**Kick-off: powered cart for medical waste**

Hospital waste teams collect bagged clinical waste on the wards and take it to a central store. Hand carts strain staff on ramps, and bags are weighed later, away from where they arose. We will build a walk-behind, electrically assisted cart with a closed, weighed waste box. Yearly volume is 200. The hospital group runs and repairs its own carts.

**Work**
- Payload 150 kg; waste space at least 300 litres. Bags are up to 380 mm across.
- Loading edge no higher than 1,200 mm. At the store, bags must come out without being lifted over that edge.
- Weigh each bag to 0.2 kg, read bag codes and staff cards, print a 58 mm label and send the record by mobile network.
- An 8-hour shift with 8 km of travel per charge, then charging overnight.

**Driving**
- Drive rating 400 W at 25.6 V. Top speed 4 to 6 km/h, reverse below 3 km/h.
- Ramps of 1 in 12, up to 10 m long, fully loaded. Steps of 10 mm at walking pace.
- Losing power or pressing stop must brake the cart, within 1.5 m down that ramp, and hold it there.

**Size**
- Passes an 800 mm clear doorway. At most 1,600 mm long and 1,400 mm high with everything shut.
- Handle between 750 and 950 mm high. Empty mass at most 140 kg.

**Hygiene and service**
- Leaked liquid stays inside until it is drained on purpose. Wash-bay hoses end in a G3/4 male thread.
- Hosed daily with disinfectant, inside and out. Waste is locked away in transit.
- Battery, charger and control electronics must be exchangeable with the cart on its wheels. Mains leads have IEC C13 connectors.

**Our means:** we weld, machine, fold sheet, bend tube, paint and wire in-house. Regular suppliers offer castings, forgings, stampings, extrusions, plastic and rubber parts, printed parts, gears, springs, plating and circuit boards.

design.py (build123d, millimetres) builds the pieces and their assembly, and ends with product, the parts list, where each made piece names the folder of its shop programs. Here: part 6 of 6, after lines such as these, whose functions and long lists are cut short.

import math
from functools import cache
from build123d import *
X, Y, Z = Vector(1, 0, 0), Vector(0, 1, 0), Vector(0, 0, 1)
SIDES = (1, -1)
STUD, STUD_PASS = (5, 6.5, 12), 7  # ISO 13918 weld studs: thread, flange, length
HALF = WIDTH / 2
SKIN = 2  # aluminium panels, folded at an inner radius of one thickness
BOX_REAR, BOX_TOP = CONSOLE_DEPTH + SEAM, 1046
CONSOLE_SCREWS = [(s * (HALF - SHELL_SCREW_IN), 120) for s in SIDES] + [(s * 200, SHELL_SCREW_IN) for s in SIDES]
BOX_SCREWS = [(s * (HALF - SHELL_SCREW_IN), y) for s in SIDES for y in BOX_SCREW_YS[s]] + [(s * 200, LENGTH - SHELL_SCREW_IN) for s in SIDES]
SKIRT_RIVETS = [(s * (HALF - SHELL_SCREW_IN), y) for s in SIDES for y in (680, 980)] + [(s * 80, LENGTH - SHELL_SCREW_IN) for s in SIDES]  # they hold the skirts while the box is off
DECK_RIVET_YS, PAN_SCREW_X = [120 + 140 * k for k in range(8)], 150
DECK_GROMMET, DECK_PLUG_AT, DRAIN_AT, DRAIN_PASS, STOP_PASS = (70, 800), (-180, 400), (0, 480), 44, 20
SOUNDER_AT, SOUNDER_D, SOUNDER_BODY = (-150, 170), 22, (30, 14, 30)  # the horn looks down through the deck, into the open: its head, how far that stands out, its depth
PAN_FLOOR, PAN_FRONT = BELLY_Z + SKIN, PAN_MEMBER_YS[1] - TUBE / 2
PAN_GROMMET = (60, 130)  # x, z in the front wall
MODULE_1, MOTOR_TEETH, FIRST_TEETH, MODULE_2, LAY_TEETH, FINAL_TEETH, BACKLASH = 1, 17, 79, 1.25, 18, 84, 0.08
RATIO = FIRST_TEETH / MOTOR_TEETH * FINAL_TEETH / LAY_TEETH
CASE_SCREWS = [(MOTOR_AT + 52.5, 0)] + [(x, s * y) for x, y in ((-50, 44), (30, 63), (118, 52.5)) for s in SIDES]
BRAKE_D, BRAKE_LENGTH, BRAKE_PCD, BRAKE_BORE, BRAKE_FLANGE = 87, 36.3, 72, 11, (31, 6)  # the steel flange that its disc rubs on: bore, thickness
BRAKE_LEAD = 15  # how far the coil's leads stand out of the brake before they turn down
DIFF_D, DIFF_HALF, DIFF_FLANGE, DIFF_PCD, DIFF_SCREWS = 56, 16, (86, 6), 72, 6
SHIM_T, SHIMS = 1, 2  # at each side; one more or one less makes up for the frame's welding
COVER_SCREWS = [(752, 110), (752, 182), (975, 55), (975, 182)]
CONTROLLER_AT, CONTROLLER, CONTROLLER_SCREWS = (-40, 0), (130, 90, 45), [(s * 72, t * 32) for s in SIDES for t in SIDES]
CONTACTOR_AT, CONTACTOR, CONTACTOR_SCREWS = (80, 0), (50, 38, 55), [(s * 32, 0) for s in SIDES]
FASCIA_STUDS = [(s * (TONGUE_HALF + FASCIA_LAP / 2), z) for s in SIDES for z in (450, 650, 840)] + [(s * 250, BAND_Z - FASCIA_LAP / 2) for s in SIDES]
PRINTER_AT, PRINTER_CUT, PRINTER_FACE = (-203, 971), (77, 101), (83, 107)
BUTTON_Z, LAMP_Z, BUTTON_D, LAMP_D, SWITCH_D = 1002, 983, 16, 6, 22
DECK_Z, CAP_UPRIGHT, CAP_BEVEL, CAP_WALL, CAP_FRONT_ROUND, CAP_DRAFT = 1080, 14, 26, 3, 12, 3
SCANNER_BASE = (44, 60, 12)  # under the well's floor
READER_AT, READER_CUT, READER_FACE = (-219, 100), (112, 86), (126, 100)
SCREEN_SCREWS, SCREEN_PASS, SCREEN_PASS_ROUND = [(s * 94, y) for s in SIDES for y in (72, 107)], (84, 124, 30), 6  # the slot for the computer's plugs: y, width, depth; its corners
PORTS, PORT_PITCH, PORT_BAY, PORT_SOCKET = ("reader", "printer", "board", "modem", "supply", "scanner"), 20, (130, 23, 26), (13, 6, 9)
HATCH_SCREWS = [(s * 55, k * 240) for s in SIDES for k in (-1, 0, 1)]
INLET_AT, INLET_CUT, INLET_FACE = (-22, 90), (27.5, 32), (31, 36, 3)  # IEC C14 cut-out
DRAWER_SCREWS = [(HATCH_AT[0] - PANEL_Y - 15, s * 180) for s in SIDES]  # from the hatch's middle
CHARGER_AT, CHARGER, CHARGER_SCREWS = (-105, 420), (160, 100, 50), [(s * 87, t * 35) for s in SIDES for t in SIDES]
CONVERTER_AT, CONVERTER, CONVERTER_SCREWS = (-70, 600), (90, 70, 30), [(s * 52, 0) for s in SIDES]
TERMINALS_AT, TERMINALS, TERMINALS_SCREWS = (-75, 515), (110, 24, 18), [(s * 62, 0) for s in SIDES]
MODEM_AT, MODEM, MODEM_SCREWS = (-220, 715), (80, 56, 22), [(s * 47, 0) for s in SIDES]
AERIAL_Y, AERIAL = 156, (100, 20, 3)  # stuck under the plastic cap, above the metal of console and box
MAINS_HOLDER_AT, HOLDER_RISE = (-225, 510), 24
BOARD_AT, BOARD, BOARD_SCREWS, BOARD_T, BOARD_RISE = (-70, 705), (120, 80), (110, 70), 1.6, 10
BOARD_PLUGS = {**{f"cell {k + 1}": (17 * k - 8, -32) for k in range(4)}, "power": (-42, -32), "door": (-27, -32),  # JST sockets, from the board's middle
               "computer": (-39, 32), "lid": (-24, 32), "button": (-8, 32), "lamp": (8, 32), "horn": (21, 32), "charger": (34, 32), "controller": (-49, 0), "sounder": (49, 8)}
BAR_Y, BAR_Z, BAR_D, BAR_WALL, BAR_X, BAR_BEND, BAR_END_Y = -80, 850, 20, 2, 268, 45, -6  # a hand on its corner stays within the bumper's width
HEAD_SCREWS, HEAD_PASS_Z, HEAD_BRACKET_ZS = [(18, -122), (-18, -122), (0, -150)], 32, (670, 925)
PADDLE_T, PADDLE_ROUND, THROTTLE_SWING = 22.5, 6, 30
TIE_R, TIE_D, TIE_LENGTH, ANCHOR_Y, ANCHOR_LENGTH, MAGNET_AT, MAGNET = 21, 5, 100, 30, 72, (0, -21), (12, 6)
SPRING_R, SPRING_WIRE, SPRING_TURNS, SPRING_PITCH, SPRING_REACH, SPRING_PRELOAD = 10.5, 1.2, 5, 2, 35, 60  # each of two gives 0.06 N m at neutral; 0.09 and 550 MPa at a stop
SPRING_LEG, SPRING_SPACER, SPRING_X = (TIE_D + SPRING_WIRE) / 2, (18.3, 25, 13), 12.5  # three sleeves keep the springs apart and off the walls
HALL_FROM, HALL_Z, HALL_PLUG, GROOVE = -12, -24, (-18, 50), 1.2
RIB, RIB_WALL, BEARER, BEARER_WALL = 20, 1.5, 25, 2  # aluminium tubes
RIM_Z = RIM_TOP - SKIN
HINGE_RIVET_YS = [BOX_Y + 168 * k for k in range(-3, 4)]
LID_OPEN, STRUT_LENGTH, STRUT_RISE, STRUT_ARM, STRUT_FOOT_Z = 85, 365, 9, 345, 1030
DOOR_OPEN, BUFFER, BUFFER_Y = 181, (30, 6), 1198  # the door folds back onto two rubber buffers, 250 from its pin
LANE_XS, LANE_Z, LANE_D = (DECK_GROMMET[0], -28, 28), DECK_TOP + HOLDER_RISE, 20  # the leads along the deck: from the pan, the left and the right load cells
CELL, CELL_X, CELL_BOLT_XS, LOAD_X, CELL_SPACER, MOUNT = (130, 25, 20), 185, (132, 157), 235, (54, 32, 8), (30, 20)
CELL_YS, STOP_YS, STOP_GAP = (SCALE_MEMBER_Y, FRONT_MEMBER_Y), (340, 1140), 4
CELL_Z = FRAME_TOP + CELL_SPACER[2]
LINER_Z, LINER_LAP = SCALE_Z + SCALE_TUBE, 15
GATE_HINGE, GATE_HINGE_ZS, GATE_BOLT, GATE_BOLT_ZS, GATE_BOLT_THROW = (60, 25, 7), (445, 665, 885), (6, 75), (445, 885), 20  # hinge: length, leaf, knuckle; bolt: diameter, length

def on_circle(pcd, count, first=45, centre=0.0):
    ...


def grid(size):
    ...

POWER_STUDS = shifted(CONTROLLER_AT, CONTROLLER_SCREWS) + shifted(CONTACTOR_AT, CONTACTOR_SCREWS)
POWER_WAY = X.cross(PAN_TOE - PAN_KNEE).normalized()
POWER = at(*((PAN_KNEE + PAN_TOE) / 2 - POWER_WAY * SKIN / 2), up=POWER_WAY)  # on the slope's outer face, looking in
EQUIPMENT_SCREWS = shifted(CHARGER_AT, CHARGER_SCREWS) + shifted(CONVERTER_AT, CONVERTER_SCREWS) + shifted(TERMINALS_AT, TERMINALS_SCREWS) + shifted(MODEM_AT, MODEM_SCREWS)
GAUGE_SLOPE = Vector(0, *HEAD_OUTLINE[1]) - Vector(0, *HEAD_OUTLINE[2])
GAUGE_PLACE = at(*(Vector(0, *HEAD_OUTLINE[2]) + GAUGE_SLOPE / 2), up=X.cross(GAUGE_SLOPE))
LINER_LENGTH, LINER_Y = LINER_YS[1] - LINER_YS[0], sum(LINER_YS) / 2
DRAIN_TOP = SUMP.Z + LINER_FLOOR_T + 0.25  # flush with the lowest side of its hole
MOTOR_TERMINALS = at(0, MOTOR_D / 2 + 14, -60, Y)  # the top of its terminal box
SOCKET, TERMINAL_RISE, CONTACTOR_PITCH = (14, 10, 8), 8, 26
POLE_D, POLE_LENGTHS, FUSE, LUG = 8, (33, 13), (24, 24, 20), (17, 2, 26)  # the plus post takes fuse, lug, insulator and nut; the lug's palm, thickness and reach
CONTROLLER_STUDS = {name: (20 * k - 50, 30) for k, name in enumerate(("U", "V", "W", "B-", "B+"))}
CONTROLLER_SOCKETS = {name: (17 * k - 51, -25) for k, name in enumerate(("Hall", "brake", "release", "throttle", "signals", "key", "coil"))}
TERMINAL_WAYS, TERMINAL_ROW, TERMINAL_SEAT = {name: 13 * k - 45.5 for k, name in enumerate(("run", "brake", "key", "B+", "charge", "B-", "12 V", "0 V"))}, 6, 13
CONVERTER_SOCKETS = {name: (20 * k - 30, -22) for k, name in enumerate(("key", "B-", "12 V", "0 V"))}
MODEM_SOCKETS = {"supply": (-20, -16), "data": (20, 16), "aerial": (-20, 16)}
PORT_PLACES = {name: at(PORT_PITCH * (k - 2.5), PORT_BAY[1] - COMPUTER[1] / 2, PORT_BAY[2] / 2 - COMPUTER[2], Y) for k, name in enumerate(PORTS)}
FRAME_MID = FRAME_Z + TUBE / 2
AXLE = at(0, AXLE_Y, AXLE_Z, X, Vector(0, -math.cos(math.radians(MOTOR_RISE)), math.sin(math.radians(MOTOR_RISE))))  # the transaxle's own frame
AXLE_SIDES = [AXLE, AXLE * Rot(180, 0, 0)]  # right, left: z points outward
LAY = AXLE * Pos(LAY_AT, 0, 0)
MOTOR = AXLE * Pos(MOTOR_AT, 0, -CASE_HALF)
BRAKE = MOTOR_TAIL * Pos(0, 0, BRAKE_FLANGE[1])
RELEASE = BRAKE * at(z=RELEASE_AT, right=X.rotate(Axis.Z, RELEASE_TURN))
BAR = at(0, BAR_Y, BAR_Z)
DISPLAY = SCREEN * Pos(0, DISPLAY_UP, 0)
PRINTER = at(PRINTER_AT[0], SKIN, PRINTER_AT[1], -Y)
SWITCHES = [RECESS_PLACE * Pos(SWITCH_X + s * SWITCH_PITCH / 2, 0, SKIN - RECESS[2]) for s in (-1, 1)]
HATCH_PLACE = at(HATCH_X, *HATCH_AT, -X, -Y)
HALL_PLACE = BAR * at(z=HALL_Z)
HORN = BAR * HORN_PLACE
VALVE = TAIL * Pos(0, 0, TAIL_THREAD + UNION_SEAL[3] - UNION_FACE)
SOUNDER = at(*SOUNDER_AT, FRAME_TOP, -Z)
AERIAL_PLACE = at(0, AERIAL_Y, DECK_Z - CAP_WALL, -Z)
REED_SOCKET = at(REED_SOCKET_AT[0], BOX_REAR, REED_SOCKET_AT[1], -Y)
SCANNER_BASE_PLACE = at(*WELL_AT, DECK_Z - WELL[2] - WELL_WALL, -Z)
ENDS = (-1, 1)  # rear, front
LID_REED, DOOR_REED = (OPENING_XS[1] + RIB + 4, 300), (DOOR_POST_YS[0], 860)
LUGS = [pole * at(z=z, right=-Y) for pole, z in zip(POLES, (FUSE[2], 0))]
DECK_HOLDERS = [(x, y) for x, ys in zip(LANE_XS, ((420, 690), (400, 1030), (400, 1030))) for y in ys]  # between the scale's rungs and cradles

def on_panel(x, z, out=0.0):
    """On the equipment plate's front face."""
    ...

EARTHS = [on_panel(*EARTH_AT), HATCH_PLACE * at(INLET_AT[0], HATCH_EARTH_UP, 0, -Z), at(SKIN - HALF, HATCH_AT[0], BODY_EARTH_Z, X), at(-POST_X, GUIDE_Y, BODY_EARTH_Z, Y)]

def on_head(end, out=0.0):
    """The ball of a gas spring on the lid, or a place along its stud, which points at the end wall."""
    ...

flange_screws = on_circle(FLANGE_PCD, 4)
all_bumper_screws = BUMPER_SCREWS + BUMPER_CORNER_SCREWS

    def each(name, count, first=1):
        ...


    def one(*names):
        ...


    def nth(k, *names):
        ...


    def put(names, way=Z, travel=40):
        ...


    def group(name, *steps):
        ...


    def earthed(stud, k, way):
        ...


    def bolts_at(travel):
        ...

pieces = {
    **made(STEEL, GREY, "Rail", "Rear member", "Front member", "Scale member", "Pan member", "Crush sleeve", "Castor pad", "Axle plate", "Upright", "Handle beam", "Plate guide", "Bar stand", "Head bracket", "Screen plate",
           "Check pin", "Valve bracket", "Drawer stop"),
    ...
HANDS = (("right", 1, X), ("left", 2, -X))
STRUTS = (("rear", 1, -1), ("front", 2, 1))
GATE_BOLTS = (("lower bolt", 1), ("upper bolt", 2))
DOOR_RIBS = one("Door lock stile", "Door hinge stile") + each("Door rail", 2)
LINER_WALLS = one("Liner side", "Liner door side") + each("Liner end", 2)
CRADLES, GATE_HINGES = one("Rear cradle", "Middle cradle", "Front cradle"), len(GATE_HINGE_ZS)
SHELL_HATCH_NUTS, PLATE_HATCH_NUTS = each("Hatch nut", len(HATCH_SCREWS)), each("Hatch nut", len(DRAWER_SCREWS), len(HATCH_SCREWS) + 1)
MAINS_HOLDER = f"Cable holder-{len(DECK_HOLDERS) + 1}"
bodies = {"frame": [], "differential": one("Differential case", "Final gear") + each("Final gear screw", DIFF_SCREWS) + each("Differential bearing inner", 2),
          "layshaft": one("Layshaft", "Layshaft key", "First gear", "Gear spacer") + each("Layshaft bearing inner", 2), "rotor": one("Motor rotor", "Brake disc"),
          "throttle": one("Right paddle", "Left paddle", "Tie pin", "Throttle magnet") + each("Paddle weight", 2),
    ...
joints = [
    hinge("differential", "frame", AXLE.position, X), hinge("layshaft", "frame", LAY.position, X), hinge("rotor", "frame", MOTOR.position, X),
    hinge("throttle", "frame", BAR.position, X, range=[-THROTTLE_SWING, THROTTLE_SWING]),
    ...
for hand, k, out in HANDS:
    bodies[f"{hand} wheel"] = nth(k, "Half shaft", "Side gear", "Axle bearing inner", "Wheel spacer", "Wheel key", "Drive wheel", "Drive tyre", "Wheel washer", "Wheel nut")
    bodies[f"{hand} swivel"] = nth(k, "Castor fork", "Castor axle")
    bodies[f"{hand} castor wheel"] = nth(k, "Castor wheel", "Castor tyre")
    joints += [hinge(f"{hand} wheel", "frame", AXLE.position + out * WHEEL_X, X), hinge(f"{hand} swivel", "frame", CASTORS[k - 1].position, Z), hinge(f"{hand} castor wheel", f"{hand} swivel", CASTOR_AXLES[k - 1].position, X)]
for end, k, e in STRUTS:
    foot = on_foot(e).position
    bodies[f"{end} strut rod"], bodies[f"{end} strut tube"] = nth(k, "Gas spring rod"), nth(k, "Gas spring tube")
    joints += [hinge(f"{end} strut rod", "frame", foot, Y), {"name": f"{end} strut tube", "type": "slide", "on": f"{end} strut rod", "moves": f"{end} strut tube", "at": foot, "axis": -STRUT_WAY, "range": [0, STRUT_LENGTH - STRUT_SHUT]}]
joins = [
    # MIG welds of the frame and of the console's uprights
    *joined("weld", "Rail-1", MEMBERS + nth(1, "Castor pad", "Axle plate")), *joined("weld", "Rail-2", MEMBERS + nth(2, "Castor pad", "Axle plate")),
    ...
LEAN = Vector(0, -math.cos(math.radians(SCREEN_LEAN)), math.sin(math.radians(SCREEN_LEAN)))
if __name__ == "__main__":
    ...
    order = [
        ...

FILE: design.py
        put(each("Upright", 2)), put("Head bracket-1", -Y, 40), put("Handle beam-1", Y), put(each("Bar stand", 2), -Y), put("Screen plate-1"), put(each("Plate guide", 2), Y), put("Drawer stop-1", Y), *earthed("Frame stud-1", 4, Y),
        put(each("Screen nut", 4), -Z), put(each("Pan rivet nut", 4), -Z), put(each("Stop rivet nut", 4)),
        *[put(nth(k, "Castor plate", "Castor fork", "Castor axle", "Castor wheel", "Castor tyre"), -Z) for k in (1, 2)],
        *[{"put": each("Castor bolt", 2, 2 * k + 1), "path": [-Z * 22, X * 70 * SIDES[k % 2]]} for k in range(4)], put(each("Castor nut", 8)),
        {"put": ["Deck-1"], "path": [Z * 65, Y * 120, Z * 40]}, put(each("Deck rivet", 2 * len(DECK_RIVET_YS))), put("Grommet-2", -Z, 60), put(each("Cable holder", len(DECK_HOLDERS)) + one("Cable entry")),
        put(each("Pin seal", 2), Z, 70), put(one("Drain boot", "Deck plug")), put("Sounder-1", -Z, 60), put("Sounder nut-1"),
        # Transaxle
        group("layshaft", put("Layshaft-1"), put("Layshaft key-1", (LAY * Pos(1, 0, 0)).position - LAY.position), put("First gear-1", -X), put("Gear spacer-1", -X),
              *[put(nth(k, "Layshaft bearing inner", "Layshaft bearing outer"), out) for hand, k, out in HANDS]),
        group("differential", put(one("Differential case") + each("Side gear", 2)), put("Final gear-1", -X), put(each("Final gear screw", DIFF_SCREWS), X)),
        group("transaxle", put("Gear case-1"), put(each("Case dowel", 2), X), put(one("Motor housing", "Motor stator", "Motor rotor"), -X), put(each("Motor screw", 4), X, 60),
              put(one("Brake flange", "Brake body", "Brake disc", "Brake lever", "Brake switch"), -X), put(each("Brake screw", 3), -X, 55),
              # The final gear comes down beside the layshaft's upper bearing, and moves under it into mesh
              put("@layshaft", X, 60), {"put": ["@differential"], "path": [X * 22, AXLE.x_axis.direction * -10, X * 70]}, put("Gear case cover-1", X, 60), put(each("Case screw", len(CASE_SCREWS)), X),
              *[step for hand, k, out in HANDS for step in (
                  put(nth(k, "Differential bearing inner", "Differential bearing outer"), out), group(f"{hand} tube", put(f"Axle tube-{k}"), put(f"Shaft seal-{k}", -out)), put(f"@{hand} tube", out),
                  *[{"put": [f"Axle tube bolt-{4 * k - 3 + n}"], "path": [out * 25, 2 * ((AXLE_SIDES[k - 1] * Pos(x, y, 0)).position - AXLE.position)]} for n, (x, y) in enumerate(flange_screws)],
                  put(f"Half shaft-{k}", out, 210), put(nth(k, "Axle bearing inner", "Axle bearing outer"), out, 100), put(f"Axle circlip-{k}", out, 90), put(f"Wheel spacer-{k}", out, 90), put(f"Wheel key-{k}", (LAY.position - AXLE.position).normalized()))]),
        put("@transaxle", -Z, 200), *[{"put": [shim], "path": [Z * 45, Y * 160]} for shim in each("Axle shim", 2 * SHIMS)],
        *[step for hand, k, out in HANDS for step in (put(each("Axle screw", 4, 4 * k - 3), out), put(nth(k, "Drive wheel", "Drive tyre"), out, 90), put(f"Wheel washer-{k}", out), put(f"Wheel nut-{k}", out))],
        # Console
        group("fascia", put("Fascia-1"), put(each("Fascia stud", 2), Y), put("Switch recess-1", Y), put(each("Recess nut", 2), Y), put(one("Printer", "Tear bar"), -Y, 80),
              put(one("Key switch", "Stop switch", "Start button", "Status lamp") + ["Grommet-3"], -Y, 60), put(each("Switch nut", 2) + one("Button nut", "Lamp nut"), Y)),
        group("console", put("Console shell-1"), put(each("Shell stud", len(FASCIA_STUDS)), Y), *earthed("Earth stud-3", 3, X), put(each("Console foot nut", len(CONSOLE_SCREWS))), put(SHELL_HATCH_NUTS, X),
              put("@fascia", Y, 220), put(each("Fascia nut", len(FASCIA_STUDS)), Y)),
        put("@console", -Y, 220), put(each("Seam seal", 2), Y), put("Hatch gasket-1", -X),
        group("throttle", put("Throttle head-1"), put(each("Head insert", len(HEAD_SCREWS)), Y), put(one("Battery gauge", "Gauge glass"), X.cross(GAUGE_SLOPE).normalized()), put("Horn button-1", HORN.z_axis.direction),
              {"put": ["Horn nut-1"], "path": [HORN.z_axis.direction * -16, Y * 60]}, put(each("Centring spring", 2) + each("Spring spacer", 3), Y, 100), put("Bar spindle-1", X, 160), put(one("Tie pin", "Anchor pin"), X, 100),
              put(each("Anchor clip", 2), Y, 70), put("Throttle board-1", Y, 100),
              group("right paddle", put("Right paddle-1"), put(one("Throttle magnet", "Paddle weight"), -X)), put("@right paddle", X, 80),
              group("left paddle", put("Left paddle-1"), put("Paddle weight-2", X)), put("@left paddle", -X, 80)),
        put("@throttle", -Y), put(each("Head washer", len(HEAD_SCREWS)), Y), put(each("Head screw", len(HEAD_SCREWS)), Y),
        *[step for hand, k, out in HANDS for step in (group(f"{hand} arm", put(f"Bar arm-{k}"), put(f"Bar post-{k}", Y), put(f"Grip-{k}", -out, 170)), put(f"@{hand} arm", out, 60), put(f"Bar screw-{k}", Y, 130))],
        group("hatch", put("Hatch-1"), *earthed("Earth stud-2", 2, X), put(["Charging inlet-1", "Pull-3"], -X), put("Inlet cap-1", -X)),
        group("drawer", put("Equipment plate-1"), *earthed("Earth stud-1", 1, Y), put(each("Equipment nut", len(EQUIPMENT_SCREWS)) + each("Board standoff", 4) + one("Drawer stop nut"), -Y), put(PLATE_HATCH_NUTS, X),
              put(one("Charger", "Converter", "Terminal strip", "Modem", "Control board") + [MAINS_HOLDER], Y), put(each("Equipment screw", len(EQUIPMENT_SCREWS)) + each("Board screw", 4), Y),
              put("@hatch", -X), put(each("Hatch screw", len(DRAWER_SCREWS), len(HATCH_SCREWS) + 1), -X)),
        put("@drawer", -X, 500), put("Drawer stop screw-1", Y), put(each("Hatch screw", len(HATCH_SCREWS)), -X),
        group("cap", put("Console cap-1"), put(one("Scanner well", "Card reader"), Z, 60), put(one("Scanner base", "Cap gasket", "Aerial"), -Z, 60)), put("@cap", Z, 60),
        put("Screen housing-1"), put("Screen clamp-1", LEAN, 80), put(each("Screen screw", 4), Z, 140), put("Screen bezel-1", LEAN), put(one("Panel computer", "Touchscreen"), LEAN, 60), put(each("Computer screw", 4), -LEAN), put("Scanner-1", Z, 80),
        # Scale and liner
        put(each("Cell spacer", 4)), put(each("Load cell", 4)), put(each("Cell screw", 8), Z, 90), put(each("Cell nut", 8), -Z, 20), put(each("Rubber mount", 4)),
        *[step for k in range(1, 5) for step in (group(f"stop {k}", put(f"Overload stop-{k}"), put(f"Stop lock nut-{k}", -Z)), put(f"@stop {k}"))],
        group("gate", put("Liner gate-1"), *[put(nth(k + 1, "Gate hinge fixed leaf", "Gate hinge moving leaf"), -X) for k in range(GATE_HINGES)], *[put(nth(k, "Bolt case", "Gate bolt"), Y) for bolt, k in GATE_BOLTS]),
        group("liner", put("Scale rail-1"), put(each("Scale rung", 2) + CRADLES, -X), put("Scale rail-2", -X), put(each("Scale sleeve", 4) + each("Check eye", 2), -Z),
              put("Liner floor-1"), put("Floor gore-1"), put("Drain-1", -Z), put(LINER_WALLS[:2]), put(LINER_WALLS[2:], Z, 700),
              put("Liner sill-1", -X), put("@gate", -X), put(each("Bolt keeper", 2), -Y), put(each("Gate post", 2), -X), put("Liner rail-1", X), put("Edge trim-1", X),
              *[put(f"{plug}-{k + 1}", way * ENDS[k % 2]) for plug, way in (("Scale plug", Y), ("Liner plug", Z)) for k in range(4)], put("Liner plug-5", -Y), put("Liner plug-6", Y)),
        put("Hose tail-1", X), put("Tail nut-1", -X), group("hose", put("Drain hose-1"), put("Hose clip-1"), put("Hose clip-2", -X)), {"put": ["@hose"], "path": [X * 30, -Z * 80]},
        put("@liner", Z, 120), put(each("Liner seal washer", 4), Z, 10), *[{"put": [f"Liner screw-{k}", f"Liner screw-{k + 2}"], "path": [Z * 50, Y * -e * 100, Z * 700]} for end, k, e in STRUTS],
        # Box, lid and door
        group("lid", put("Lid-1"), put(each("Lid side rib", 2), -Z), put(each("Lid end rib", 2) + one("Lid cross rib"), -Z), *[put(f"Lid boss-{k}", Y * e) for end, k, e in STRUTS],
              *[put(f"Lid plug-{k + 1}", X * SIDES[k % 2]) for k in range(4)], put(one("Lid hinge fixed leaf", "Lid hinge moving leaf"), -Z), put(each("Lid rivet", len(HINGE_RIVET_YS))), put(nth(1, "Pull")), put("Switch magnet-1", X)),
        group("door", put("Door-1"), put(DOOR_RIBS[:2], X), put(DOOR_RIBS[2:], X), *[put(f"Door plug-{k + 1}", Z * SIDES[k % 2]) for k in range(4)],
              *[put(nth(k, "Door hinge fixed leaf", "Door hinge moving leaf"), -X) for k in (1, 2)], put(each("Door rivet", 4), -X), put("Pull-2", -X), put("Switch magnet-2", X)),
        group("rim", put("Rim-1"), put(each("Strut post", 2), -Z), put("Hinge bar-1")),
        group("box", put("Box shell-1"), put(each("Box foot nut", len(BOX_SCREWS))), put(one("Lock post", "Hinge post", "Door sill"), X), put("@rim", Z, 160), put("Bulkhead-1", -Y), put("Reed socket-1", -Y), put("Socket nut-1", Y), {"put": ["Reed switch-1"], "path": [-Z * 20, -X * 100, Z * 100]}, put(["Reed switch-2", "Lock keeper-1"], X),
              *[put(nth(k, "Ball stud", "Gas spring tube", "Gas spring rod") + [f"Ball stud-{k + 2}"], Y * -e, 30) for end, k, e in STRUTS], put(one("Lid gasket", "Rim trim")), put(one("Door gasket") + each("Door buffer", 2), -X),
              # The gas springs' heads lie aside while the lid goes on, and are screwed to it once it stands open
              put("@lid") | {"aside": {name: Y * e * 12 for end, k, e in STRUTS for name in nth(k, "Ball stud", "Gas spring tube")}},
              put("Hinge strip-1"), put(each("Strip rivet", len(HINGE_RIVET_YS))), put("@door", -X), put(each("Door rivet", 4, 5), -X),
              *[step for k, out in ((1, Z), (2, -X)) for step in (put(nth(k, "Lock barrel", "Lock plug"), out), put(f"Lock nut-{k}", -out), put(f"Lock cam-{k}", -out))]),
        # The leads along the deck are laid and tied while it is open; the box comes down over them, and is drawn back against the console's seals
        put("Foot gasket-1"), put(each("Foot spacer", len(BOX_SCREWS))), {"put": ["@box"], "path": [Y * 3, Z * 800]},
        # Skirts, belly pan, battery and bumper
        group("skirt", put("Skirt-1"), put(each("Cover nut", len(COVER_SCREWS)), X)), put("@skirt", -Z, 260), put("Front skirt-1", -Z, 100), put(each("Skirt rivet", len(SKIRT_RIVETS)), -Z),
        *[put(each(name, len(CONSOLE_SCREWS + BOX_SCREWS)), -Z) for name in ("Body washer", "Body screw")],
        # The valve is pushed straight onto its seal, and only the union nut is turned, from below
        put("Union seal-1", -X, 90), put(one("Drain valve", "Valve lever", "Union nut"), -X, 90), put("Drain plug-1", -X),
        group("pan", put("Belly pan-1"), put("Battery tunnel-1", Z, 180), put(each("Splash plate", 4)), put(each("Plate nut", 4), POWER_WAY), put("Grommet-1", Y)),
        put("@pan", -Z, 215), put(each("Pan screw", 4), -Z),
        group("power", put("Power plate-1"), put(each("Power stud", len(POWER_STUDS)), POWER_WAY), put(one("Motor controller", "Contactor"), POWER_WAY), put(each("Power nut", len(POWER_STUDS)), POWER_WAY)),
        {"put": ["@power"], "path": [POWER_WAY * -66, -Y * 200]}, put(each("Plate screw", 4), -POWER_WAY, 20),
        put("Battery-1", -X, 280), put("Main fuse-1", -X, 60), put(one("Fuse lug", "Cable lug"), -X, 60), put("Pole insulator-1", -X, 60), put(one("Fuse nut", "Pole nut"), -X, 60), put("Release handle-1", -X, 130),
        group("battery cover", put("Battery cover-1"), put("Battery pad-1", X)), put("@battery cover", -X), put(each("Cover screw", len(COVER_SCREWS)), -X),
        *[put(f"Side bumper-{k}", out) for hand, k, out in HANDS], *[put(f"End bumper-{k}", Y * e) for end, k, e in STRUTS],
        put(each("Bumper corner", 4), -Z, 60), *[put(each(name, len(all_bumper_screws)), -Z) for name in ("Bumper washer", "Bumper screw")],
    ]

    # Supply rails. On the terminal strip each feed lands on the lower row, and every load on the upper one, behind that way's 10 A fuse.
    #   B+ 25.6 V, 50 A: battery > main fuse > contactor > controller; B- returns straight. 10 mm2. A 6 mm2 pair goes on to the terminal strip.
    #       The plus lug touches only the fuse's upper face: a shoulder washer keeps it off the post and its nut.
    #   Key 25.6 V, 5 A: terminal strip > key switch; it feeds the converter, the battery gauge and both contacts of the stop switch.
    #   Run 25.6 V, 2 A: stop switch, first contact > the controller's key input and the contactor's coil. The key input powers the controller's logic
    #       and precharges its capacitors; it checks that the contactor is not welded, and only then sinks the coil.
    #   Brake 25.6 V, 0.85 A: stop switch, second contact > brake coil > the controller's brake driver. Nothing else feeds the coil, so key or stop
    #       let the springs shut the brake at any speed, whatever the motor generates.
    #   12 V, 6 A, isolated: converter > panel computer 1.6 A, printer 2 A, modem 0.3 A, control board 0.1 A, which makes 5 V for the scale and drives the sounder.
    #   Mains, 2 A: fused inlet > charger > a fused way of its own, 29.2 V 6 A. Plate, hatch, console shell and frame are earthed, each on its own stud.
    # Drives and sensors
    #   Motor, 21 A rated and 50 A peak: the controller's U, V and W, 6 mm2. Hall sensors: its 5-core plug. Reverse is set to 2 km/h and 21 A.
    #   Brake release: its microswitch, 2 cores to the controller's first inhibit input. There is no drive while the handle is pulled, or the lead broken.
    #   Throttle: Hall sensor on the throttle board, 3 cores to the controller's 5 V input.
    #   Load cells: 4 screened cores each, summed on the control board and read by its HX711.
    #   Lid and door reed switches (through one socket in the bulkhead), the charger's contact, start and horn buttons, lamp, sounder: control board.
    #       Its optocoupler, on the second inhibit input, lets the controller drive only while lid and door are shut and the charger is off.
    #   Panel computer: RS-232 to the control board's MAX202; USB to printer, card reader, modem and the base that charges and hears the scanner.
    #   Modem: a coaxial lead to the aerial under the cap.
    # The leads to the equipment plate are sleeved into one loom with a 400 mm loop, and those to the power plate have one of 250 mm; they are drawn without
    # The deck's grommet is filled with sealant round its leads
    def cable(d, colour, *corners):
        """A cable on the frame through these corners, each rounded to five diameters where there is room."""
        corners = [c.position if isinstance(c, Location) else Vector(c) for c in corners]
        ways = [(b - a).normalized() for a, b in zip(corners, corners[1:])]
        room = [(b - a).length / (1.05 if k in (0, len(ways) - 1) else 2.05) for k, (a, b) in enumerate(zip(corners, corners[1:]))]
        through = [(corners[0], ways[0])]
        for k, corner in enumerate(corners[1:-1]):
            lead = min(5 * d * math.tan(math.radians(ways[k].get_angle(ways[k + 1]) / 2)), room[k], room[k + 1])
            through += [(corner - ways[k] * lead, ways[k]), (corner + ways[k + 1] * lead, ways[k + 1])]
        return {"d": d, "finish": f"{colour} plastic", "through": [["frame", point, way] for point, way in through + [(corners[-1], ways[-1])]]}

    def arched(a, b, rise):
        """Out from one terminal on the power plate, across, and onto another."""
        top = max(a.dot(POWER_WAY), b.dot(POWER_WAY)) + rise
        return [a, *[p + POWER_WAY * (top - p.dot(POWER_WAY)) for p in (a, b)], b]

    def across(a, b, y):
        """In the console: along or across it in the plane y, between the lines of two terminals."""
        a, b = Vector(a), Vector(b)
        return [(a.X, y, a.Z), *([(a.X, y, b.Z)] if min(abs(a.X - b.X), abs(a.Z - b.Z)) > 45 else []), (b.X, y, b.Z)]

    def loom(a, b, y):
        return [a, *across(a, b, y), b]

    def in_pan(middle, place, height):
        return (POWER * Pos(*middle) * Pos(*place, height)).position

    def on_unit(middle, place, height):
        return (on_panel(*middle) * Pos(*place, height)).position

    def way(name, row=1):
        return on_unit(TERMINALS_AT, (TERMINAL_WAYS[name], row * TERMINAL_ROW), TERMINAL_SEAT)

    def spot(k, count):
        """The place of one lead in a bundle of seven at most."""
        return on_circle(12, count, 90)[k] if k < count else (0, 0)

    def from_plate(start, rise=30):
        return [start, start + POWER_WAY * rise]

    def to_motor(k):
        """Through the pan's front wall, to where it turns across in front of it."""
        u, v = spot(k, 6)
        return [Vector(PAN_GROMMET[0] + u, y, PAN_GROMMET[1] + v) for y in (PAN_FRONT - 45, PAN_FRONT + 24 + 2 * k)]

    def to_brake(k, lead):
        """The coil's leads slant forward as they rise, clear of the edge of the pan's front flange."""
        y, z = to_motor(k)[-1].Y, to_motor(k)[-1].Z
        last = [(lead.X, y, z), (lead.X, lead.Y - BRAKE_LEAD, lead.Z)] if abs(lead.Z - z) > 30 else [(lead.X, y, lead.Z)]
        return [*to_motor(k), *last, lead]

    def to_console(k, end, lane):
        """Up through the deck, back under the liner, and through the cable entry."""
        u, v = spot(k, 6)
        x, y, level = DECK_GROMMET[0] + u, DECK_GROMMET[1] + v, LANE_Z + v
        return [(x, y, FRAME_MID - 10), (x, y, level), *across((x, 0, level), end, lane), end]

    def to_plug(name, z):
        """Along the computer's plug, and straight down through the slot."""
        port, end = [(DISPLAY * PORT_PLACES[name] * Pos(0, 0, -out)).position for out in (0, 35)]
        return [port, end, Vector(end.X, end.Y, z)]

    plus, minus = [(lug * Pos(LUG[2], 0, 4)).position for lug in LUGS]
    contactor_in, contactor_out = [in_pan(CONTACTOR_AT, (s * CONTACTOR_PITCH / 2, 0), CONTACTOR[2] + TERMINAL_RISE) for s in (-1, 1)]
    coil_in, coil_out = [in_pan(CONTACTOR_AT, (0, s * 12), CONTACTOR[2]) for s in SIDES]
    stud = {name: in_pan(CONTROLLER_AT, place, CONTROLLER[2] + TERMINAL_RISE) for name, place in CONTROLLER_STUDS.items()}
    socket = {name: in_pan(CONTROLLER_AT, place, CONTROLLER[2] + SOCKET[2]) for name, place in CONTROLLER_SOCKETS.items()}
    plug = {name: on_unit(BOARD_AT, place, BOARD_RISE - SKIN + BOARD_T) for name, place in BOARD_PLUGS.items()}
    converter = {name: on_unit(CONVERTER_AT, place, CONVERTER[2] + SOCKET[2]) for name, place in CONVERTER_SOCKETS.items()}
    modem = {name: on_unit(MODEM_AT, place, MODEM[2] + SOCKET[2]) for name, place in MODEM_SOCKETS.items()}
    key_in, key_out = [(SWITCHES[0] * Pos(0, s * 5, -36)).position for s in SIDES]
    run_in, run_out, brake_in, brake_out = [(SWITCHES[1] * Pos(u, v, -36)).position for u, v in grid((10, 10))]
    ports = {name: to_plug(name, z) for name, z in zip(PORTS, (1035, PRINTER_AT[1] + 20, 950, 940, 927, 1000))}
    scanner_lead = (SCANNER_BASE_PLACE * Pos(0, 0, SCANNER_BASE[2])).position
    aerial_lead, sounder_lead = (AERIAL_PLACE * Pos(-AERIAL[0] / 2, 0, AERIAL[2] / 2)).position, (SOUNDER * Pos(0, 0, -SOUNDER_BODY[2])).position
    printer_supply, printer_data = [(PRINTER * Pos(0, s * 20, -62)).position for s in (-1, 1)]
    inlet_line, inlet_earth = [(HATCH_PLACE * Pos(INLET_AT[0], INLET_AT[1] + s * 7, SKIN - 24)).position for s in SIDES]
    charger_in = on_unit(CHARGER_AT, (CHARGER[0] / 2, 0), HOLDER_RISE)
    charger_plus, charger_minus, charger_contact = [on_unit(CHARGER_AT, (-CHARGER[0] / 2, v), 20) for v in (-35, -20, 30)]
    plate_earth, hatch_earth, shell_earth, frame_earth = [(place * Pos(0, 0, STUD[2])).position for place in EARTHS]
    hall_plug, horn_plug = [place.position for place in (HALL_PLACE * Pos(*HALL_PLUG, BOARD_T), HORN * Pos(0, 0, -16))]
    brake_plus, brake_minus = [(BRAKE * Pos(-42.5, 9, BRAKE_LENGTH - z)).position for z in (4, 7)]
    release_lead = (RELEASE * Pos(BRAKE_D / 2 + 16, 10, -9)).position
    PASS_Z, LANE = BAR_Z + HEAD_PASS_Z, [160 + 5 * k for k in range(7)]
    lid_lead, door_lead = Vector(LID_REED[0], LID_REED[1] - 16, RIM_Z - 4), Vector(SKIN + RIB + 4 - HALF, DOOR_REED[0], DOOR_REED[1] - 16)
    reeds_out, reeds_in = [(REED_SOCKET * Pos(0, 0, z)).position for z in (1.5, -18)]

    cables = [
        # Traction
        *[cable(5.5, colour, lug, (lug.X, lug.Y, z), (0, lug.Y, z), *from_plate(end, 45)[::-1]) for colour, lug, z, end in (("red", plus, 192, contactor_in), ("black", minus, 186, stud["B-"]))],
        cable(5.5, "red", *arched(contactor_out, stud["B+"], 24)),
        *[cable(d, colour, *from_plate(start), *to_motor(k), MOTOR * MOTOR_TERMINALS * Pos(*place, 42), MOTOR * MOTOR_TERMINALS * Pos(*place, 0)) for d, colour, start, k, place in (
            (4.5, "yellow", stud["U"], 3, (-7, -9)), (4.5, "orange", stud["V"], 4, (-7, 0)), (4.5, "white", stud["W"], 5, (-7, 9)), (4, "grey", socket["Hall"], 2, (7, 0)))],

        # Contactor, brake and brake release
        cable(2.5, "orange", *arched(socket["key"], coil_in, 20)),
        cable(2.5, "black", *arched(coil_out, socket["coil"], 16)),
        cable(2.5, "violet", *(to_brake(0, brake_plus)[::-1] + [(DECK_GROMMET[0], DECK_GROMMET[1], 170)] + to_console(5, way("brake"), LANE[5]))),
        cable(2.5, "black", *from_plate(socket["brake"]), *to_brake(1, brake_minus)),
        cable(3, "grey", *from_plate(socket["release"]), *to_brake(6, release_lead)),
        # From the power plate to the console
        *[cable(d, colour, *from_plate(start), *to_console(k, end, LANE[k])) for k, (d, colour, start, end) in enumerate((
            (4.5, "red", contactor_in, way("B+", -1)), (4.5, "black", stud["B-"], way("B-", -1)), (2.5, "orange", socket["key"], way("run")), (4, "grey", socket["signals"], plug["controller"])))],
        cable(3.5, "grey", *from_plate(socket["throttle"]), *to_console(4, (0, -10, PASS_Z - 4), LANE[4]), (hall_plug.X, hall_plug.Y, PASS_Z - 22), hall_plug),
        # Key and stop circuit
        cable(2.5, "red", *loom(key_in, way("B+"), LANE[5])),
        cable(2.5, "white", *loom(key_out, way("key", -1), LANE[4])),
        *[cable(2.5, "white", *loom(key_out, contact, y)) for contact, y in ((run_in, 80), (brake_in, 75))],
        cable(2.5, "orange", *loom(run_out, way("run", -1), LANE[3])),
        cable(2.5, "violet", *loom(brake_out, way("brake", -1), LANE[2])),
        # Mains and charger
        cable(6, "black", inlet_line, inlet_line + X * 30, *[(MAINS_HOLDER_AT[0], charger_in.Y, end.Z) for end in (inlet_line, charger_in)], charger_in),
        *[cable(3, "yellow green", end, (plate_earth.X, end.Y, end.Z), (plate_earth.X, 148, plate_earth.Z), plate_earth) for end in (inlet_earth, hatch_earth, shell_earth)],
        cable(3, "yellow green", *loom(frame_earth, plate_earth, 153)),
        *[cable(d, colour, start, *loom(start + X * 24, end, y)) for d, colour, start, end, y in (
            (3, "red", charger_plus, way("charge"), 150), (3, "black", charger_minus, way("B-"), 155), (3, "grey", charger_contact, plug["charger"], 150))],
        cable(2, "red", *loom(way("B+", -1), way("charge", -1), 128)),  # the strip's own bridge
        # 12 V
        *[cable(3, colour, *loom(converter[name], way(name, row), LANE[0])) for name, colour, row in (("key", "white", 1), ("B-", "black", 1), ("12 V", "yellow", -1), ("0 V", "black", -1))],
        *[cable(2.5, colour, *loom(end + X * s * 2, way(name), y + s * 1.5)) for end, y in ((plug["power"], 145), (modem["supply"], LANE[2]), (printer_supply, LANE[6])) for name, colour, s in (("12 V", "yellow", 1), ("0 V", "black", -1))],
        # Panel computer
        *[cable(4, "grey", *ports[name], (end.X, end.Y, ports[name][-1].Z), end) for name, end in (("reader", Vector(*READER_AT, DECK_Z - 18)), ("scanner", scanner_lead))],
        cable(4, "grey", *ports["printer"], (printer_data.X, SCREEN_PASS[0] + 15, printer_data.Z), printer_data),
        *[cable(4, "grey", *ports[name][:-1], *loom(ports[name][-1], end, y)) for name, end, y in (("board", plug["computer"], 145), ("modem", modem["data"], 155))],
        *[cable(2.5, colour, *[p + X * 1.5 * s for p in ports["supply"][:-1]], *loom(ports["supply"][-1] + X * 1.5 * s, way(name), LANE[1] + 1.5 * s)) for name, colour, s in (("12 V", "yellow", 1), ("0 V", "black", -1))],
        cable(2.8, "black", *loom(modem["aerial"], aerial_lead - X * 40, AERIAL_Y)[:-1], aerial_lead),
        # Buttons, lamp, gauge and horn
        cable(3, "black", sounder_lead, (*SOUNDER_AT, plug["sounder"].Z), (plug["sounder"].X, SOUNDER_AT[1], plug["sounder"].Z), plug["sounder"]),
        cable(3.5, "grey", *loom((0, SKIN + 26, BUTTON_Z), plug["button"], LANE[2])),
        cable(3, "grey", *loom((0, SKIN + 16, LAMP_Z), plug["lamp"], 152)),
        *[cable(1.6, colour, *[BAR * GAUGE_PLACE * Pos(10 + x, 0, -depth) for depth in (12, 23)], (x, -20, PASS_Z + 3), *across((x, 0, PASS_Z + 3), way(name), LANE[6]), way(name))
          for name, colour, x in (("key", "white", 5), ("B-", "black", 3))],
        cable(3, "black", horn_plug, (horn_plug.X, horn_plug.Y, PASS_Z + 3), (-4, -10, PASS_Z + 3), *across((-4, 0, PASS_Z + 3), plug["horn"], 140), plug["horn"]),
        # Load cells and reed switches, clear of the weighed liner and of the door's cam
        *[cable(4, "black", (s * (CELL_X - CELL[0] / 2), y, CELL_Z + CELL[2] / 2), (x, y, CELL_Z + CELL[2] / 2), (x, y - 53, z), *across((x, 0, z), plug[f"cell {k + 1}"], LANE[k + 2]), plug[f"cell {k + 1}"])
          for k, (s, y, aside) in enumerate((s, y, s * step) for s in SIDES for y, step in zip(CELL_YS, (3, -3))) for x, z in [(LANE_XS[1 + (s > 0)] + aside, LANE_Z - 3)]],
        *[cable(1.6, "white", lead, (lead.X, y, lead.Z), (lead.X, y, end.Z), (end.X, y, end.Z), end)
          for s in SIDES for lead, y, end in [(lid_lead + X * 2 * s, BOX_REAR + 34 + s, reeds_in + (2, 0, 2 * s))]],
        *[cable(1.6, "white", lead, lead - Z * 20, lead - (0, RIB, 45), (lead.X, lead.Y - RIB, end.Z), (lead.X, BOX_REAR + 34, end.Z), (end.X, BOX_REAR + 34, end.Z), end)
          for s in SIDES for lead, end in [(door_lead + Y * 2 * s, reeds_in + (-2, 0, 2 * s))]],
        *[cable(3, "white", *loom(reeds_out + Z * 2 * s, plug[name], LANE[2 + s])) for name, s in (("lid", 1), ("door", -1))],
    ]

    MOTOR_TORQUE, MOTOR_PEAK, MOTOR_RPM, GEAR_EFFICIENCY = 1.27, 3, 3000, 0.94  # the peak is what the controller's 50 A give
    spring_seats = [[(BAR * Pos(side * SPRING_X + s * SPRING_TURNS * SPRING_PITCH / 2, y, s * TIE_D / 2)).position for s, y in zip(SIDES, (TIE_R, ANCHOR_Y))] for side in SIDES]
    product = {
        "name": "Medical waste transport cart",
        "yearly": 200,
        "pieces": pieces,
        "bodies": bodies,
        "joins": joins,
        "joints": joints,
        "stops": [{"joint": "throttle", "at": s * THROTTLE_SWING, "between": ["Tie pin-1", "Throttle head-1"]} for s in SIDES] + [
            {"joint": "lid", "at": LID_OPEN, "between": ["Gas spring tube-1", "Gas spring rod-1"]}, {"joint": "lid", "at": 0, "between": ["Lid side rib-1", "Lid gasket-1"]},
            {"joint": "door", "at": DOOR_OPEN, "between": ["Door-1", "Door buffer-1"]}, {"joint": "door", "at": 0, "between": ["Door-1", "Door gasket-1"]},
            {"joint": "gate", "at": 0, "between": ["Liner gate-1", "Edge trim-1"]}, *[{"joint": bolt, "at": end, "between": nth(k, "Gate bolt", "Bolt case")} for bolt, k in GATE_BOLTS for end in (0, GATE_BOLT_THROW)]],
        "loops": [{"between": [f"{end} strut tube", "lid"], "at": on_head(e).position, "axis": Y} for end, k, e in STRUTS],
        "couples": [*[{"follows": f"{hand} wheel", "drive": "differential", "ratio": 1, "between": [f"Side gear-{k}", "Differential case-1"], "unit": True} for hand, k, out in HANDS],
                    {"follows": "layshaft", "drive": "differential", "ratio": -FINAL_TEETH / LAY_TEETH, "between": ["Layshaft-1", "Final gear-1"]},
                    {"follows": "rotor", "drive": "layshaft", "ratio": -FIRST_TEETH / MOTOR_TEETH, "between": ["Motor rotor-1", "First gear-1"]}],
        "drives": [{"joint": "differential", "by": ["Motor stator-1", "Motor rotor-1"], "rated": round(MOTOR_TORQUE * RATIO * GEAR_EFFICIENCY, 1), "peak": round(MOTOR_PEAK * RATIO * GEAR_EFFICIENCY, 1),
                    "speed": round(6 * MOTOR_RPM / RATIO), "brake": True}],
        "rolls": {"along": Y, "wheels": [[f"{hand} {wheel}", f"{tyre}-{k}"] for hand, k, out in HANDS for wheel, tyre in (("wheel", "Drive tyre"), ("castor wheel", "Castor tyre"))], "driven_by": "right wheel"},
        "springs": [{"copy": copy, "from": ["throttle", tie], "to": ["frame", anchor], "window": True} for copy, (tie, anchor) in zip(each("Centring spring", 2), spring_seats)],
        "cables": cables,
        "order": order,
        "tools": [{"on": "Liner floor-1", "at": [0, LINER_Y, LINER_Z + 250], "payload_kg": 150}],
        "carries": [{"on": ["Liner floor-1"], "newtons": 1500}],
        "show": [{"move": {"throttle": 25}, "seconds": 0.4}, {"move": {"differential": -400}, "seconds": 1.2}, {"move": {"throttle": 0, "lid lock": 90, "door lock": 90}, "seconds": 0.4},
                 {"move": {"lid": LID_OPEN, "door": 130, **bolts_at(GATE_BOLT_THROW), "right swivel": 60, "left swivel": 60}, "seconds": 1.1}, {"move": {"gate": 90}, "seconds": 0.6}, {"move": {"gate": 0}, "seconds": 0.5},
                 {"move": {"lid": 0, "door": 0, **bolts_at(0), "right swivel": 0, "left swivel": 0}, "seconds": 1},
                 {"move": {"throttle": -25, "lid lock": 0, "door lock": 0}, "seconds": 0.4}, {"move": {"differential": 0}, "seconds": 1.3}, {"move": {"throttle": 0}, "seconds": 0.3}],
        "spec": {"grams": 110000,
                 "volts": 25.6, "watts": 400,
                 "flows": [{"of": "water", "bar": 0.01, "in": [*DRAIN_AT, DRAIN_TOP - 20], "out": (VALVE * Pos(0, 0, 17.5)).position, "open": {"drain valve": 90}, "shut": {"drain valve": 0}, "bore": 15}]},
    }
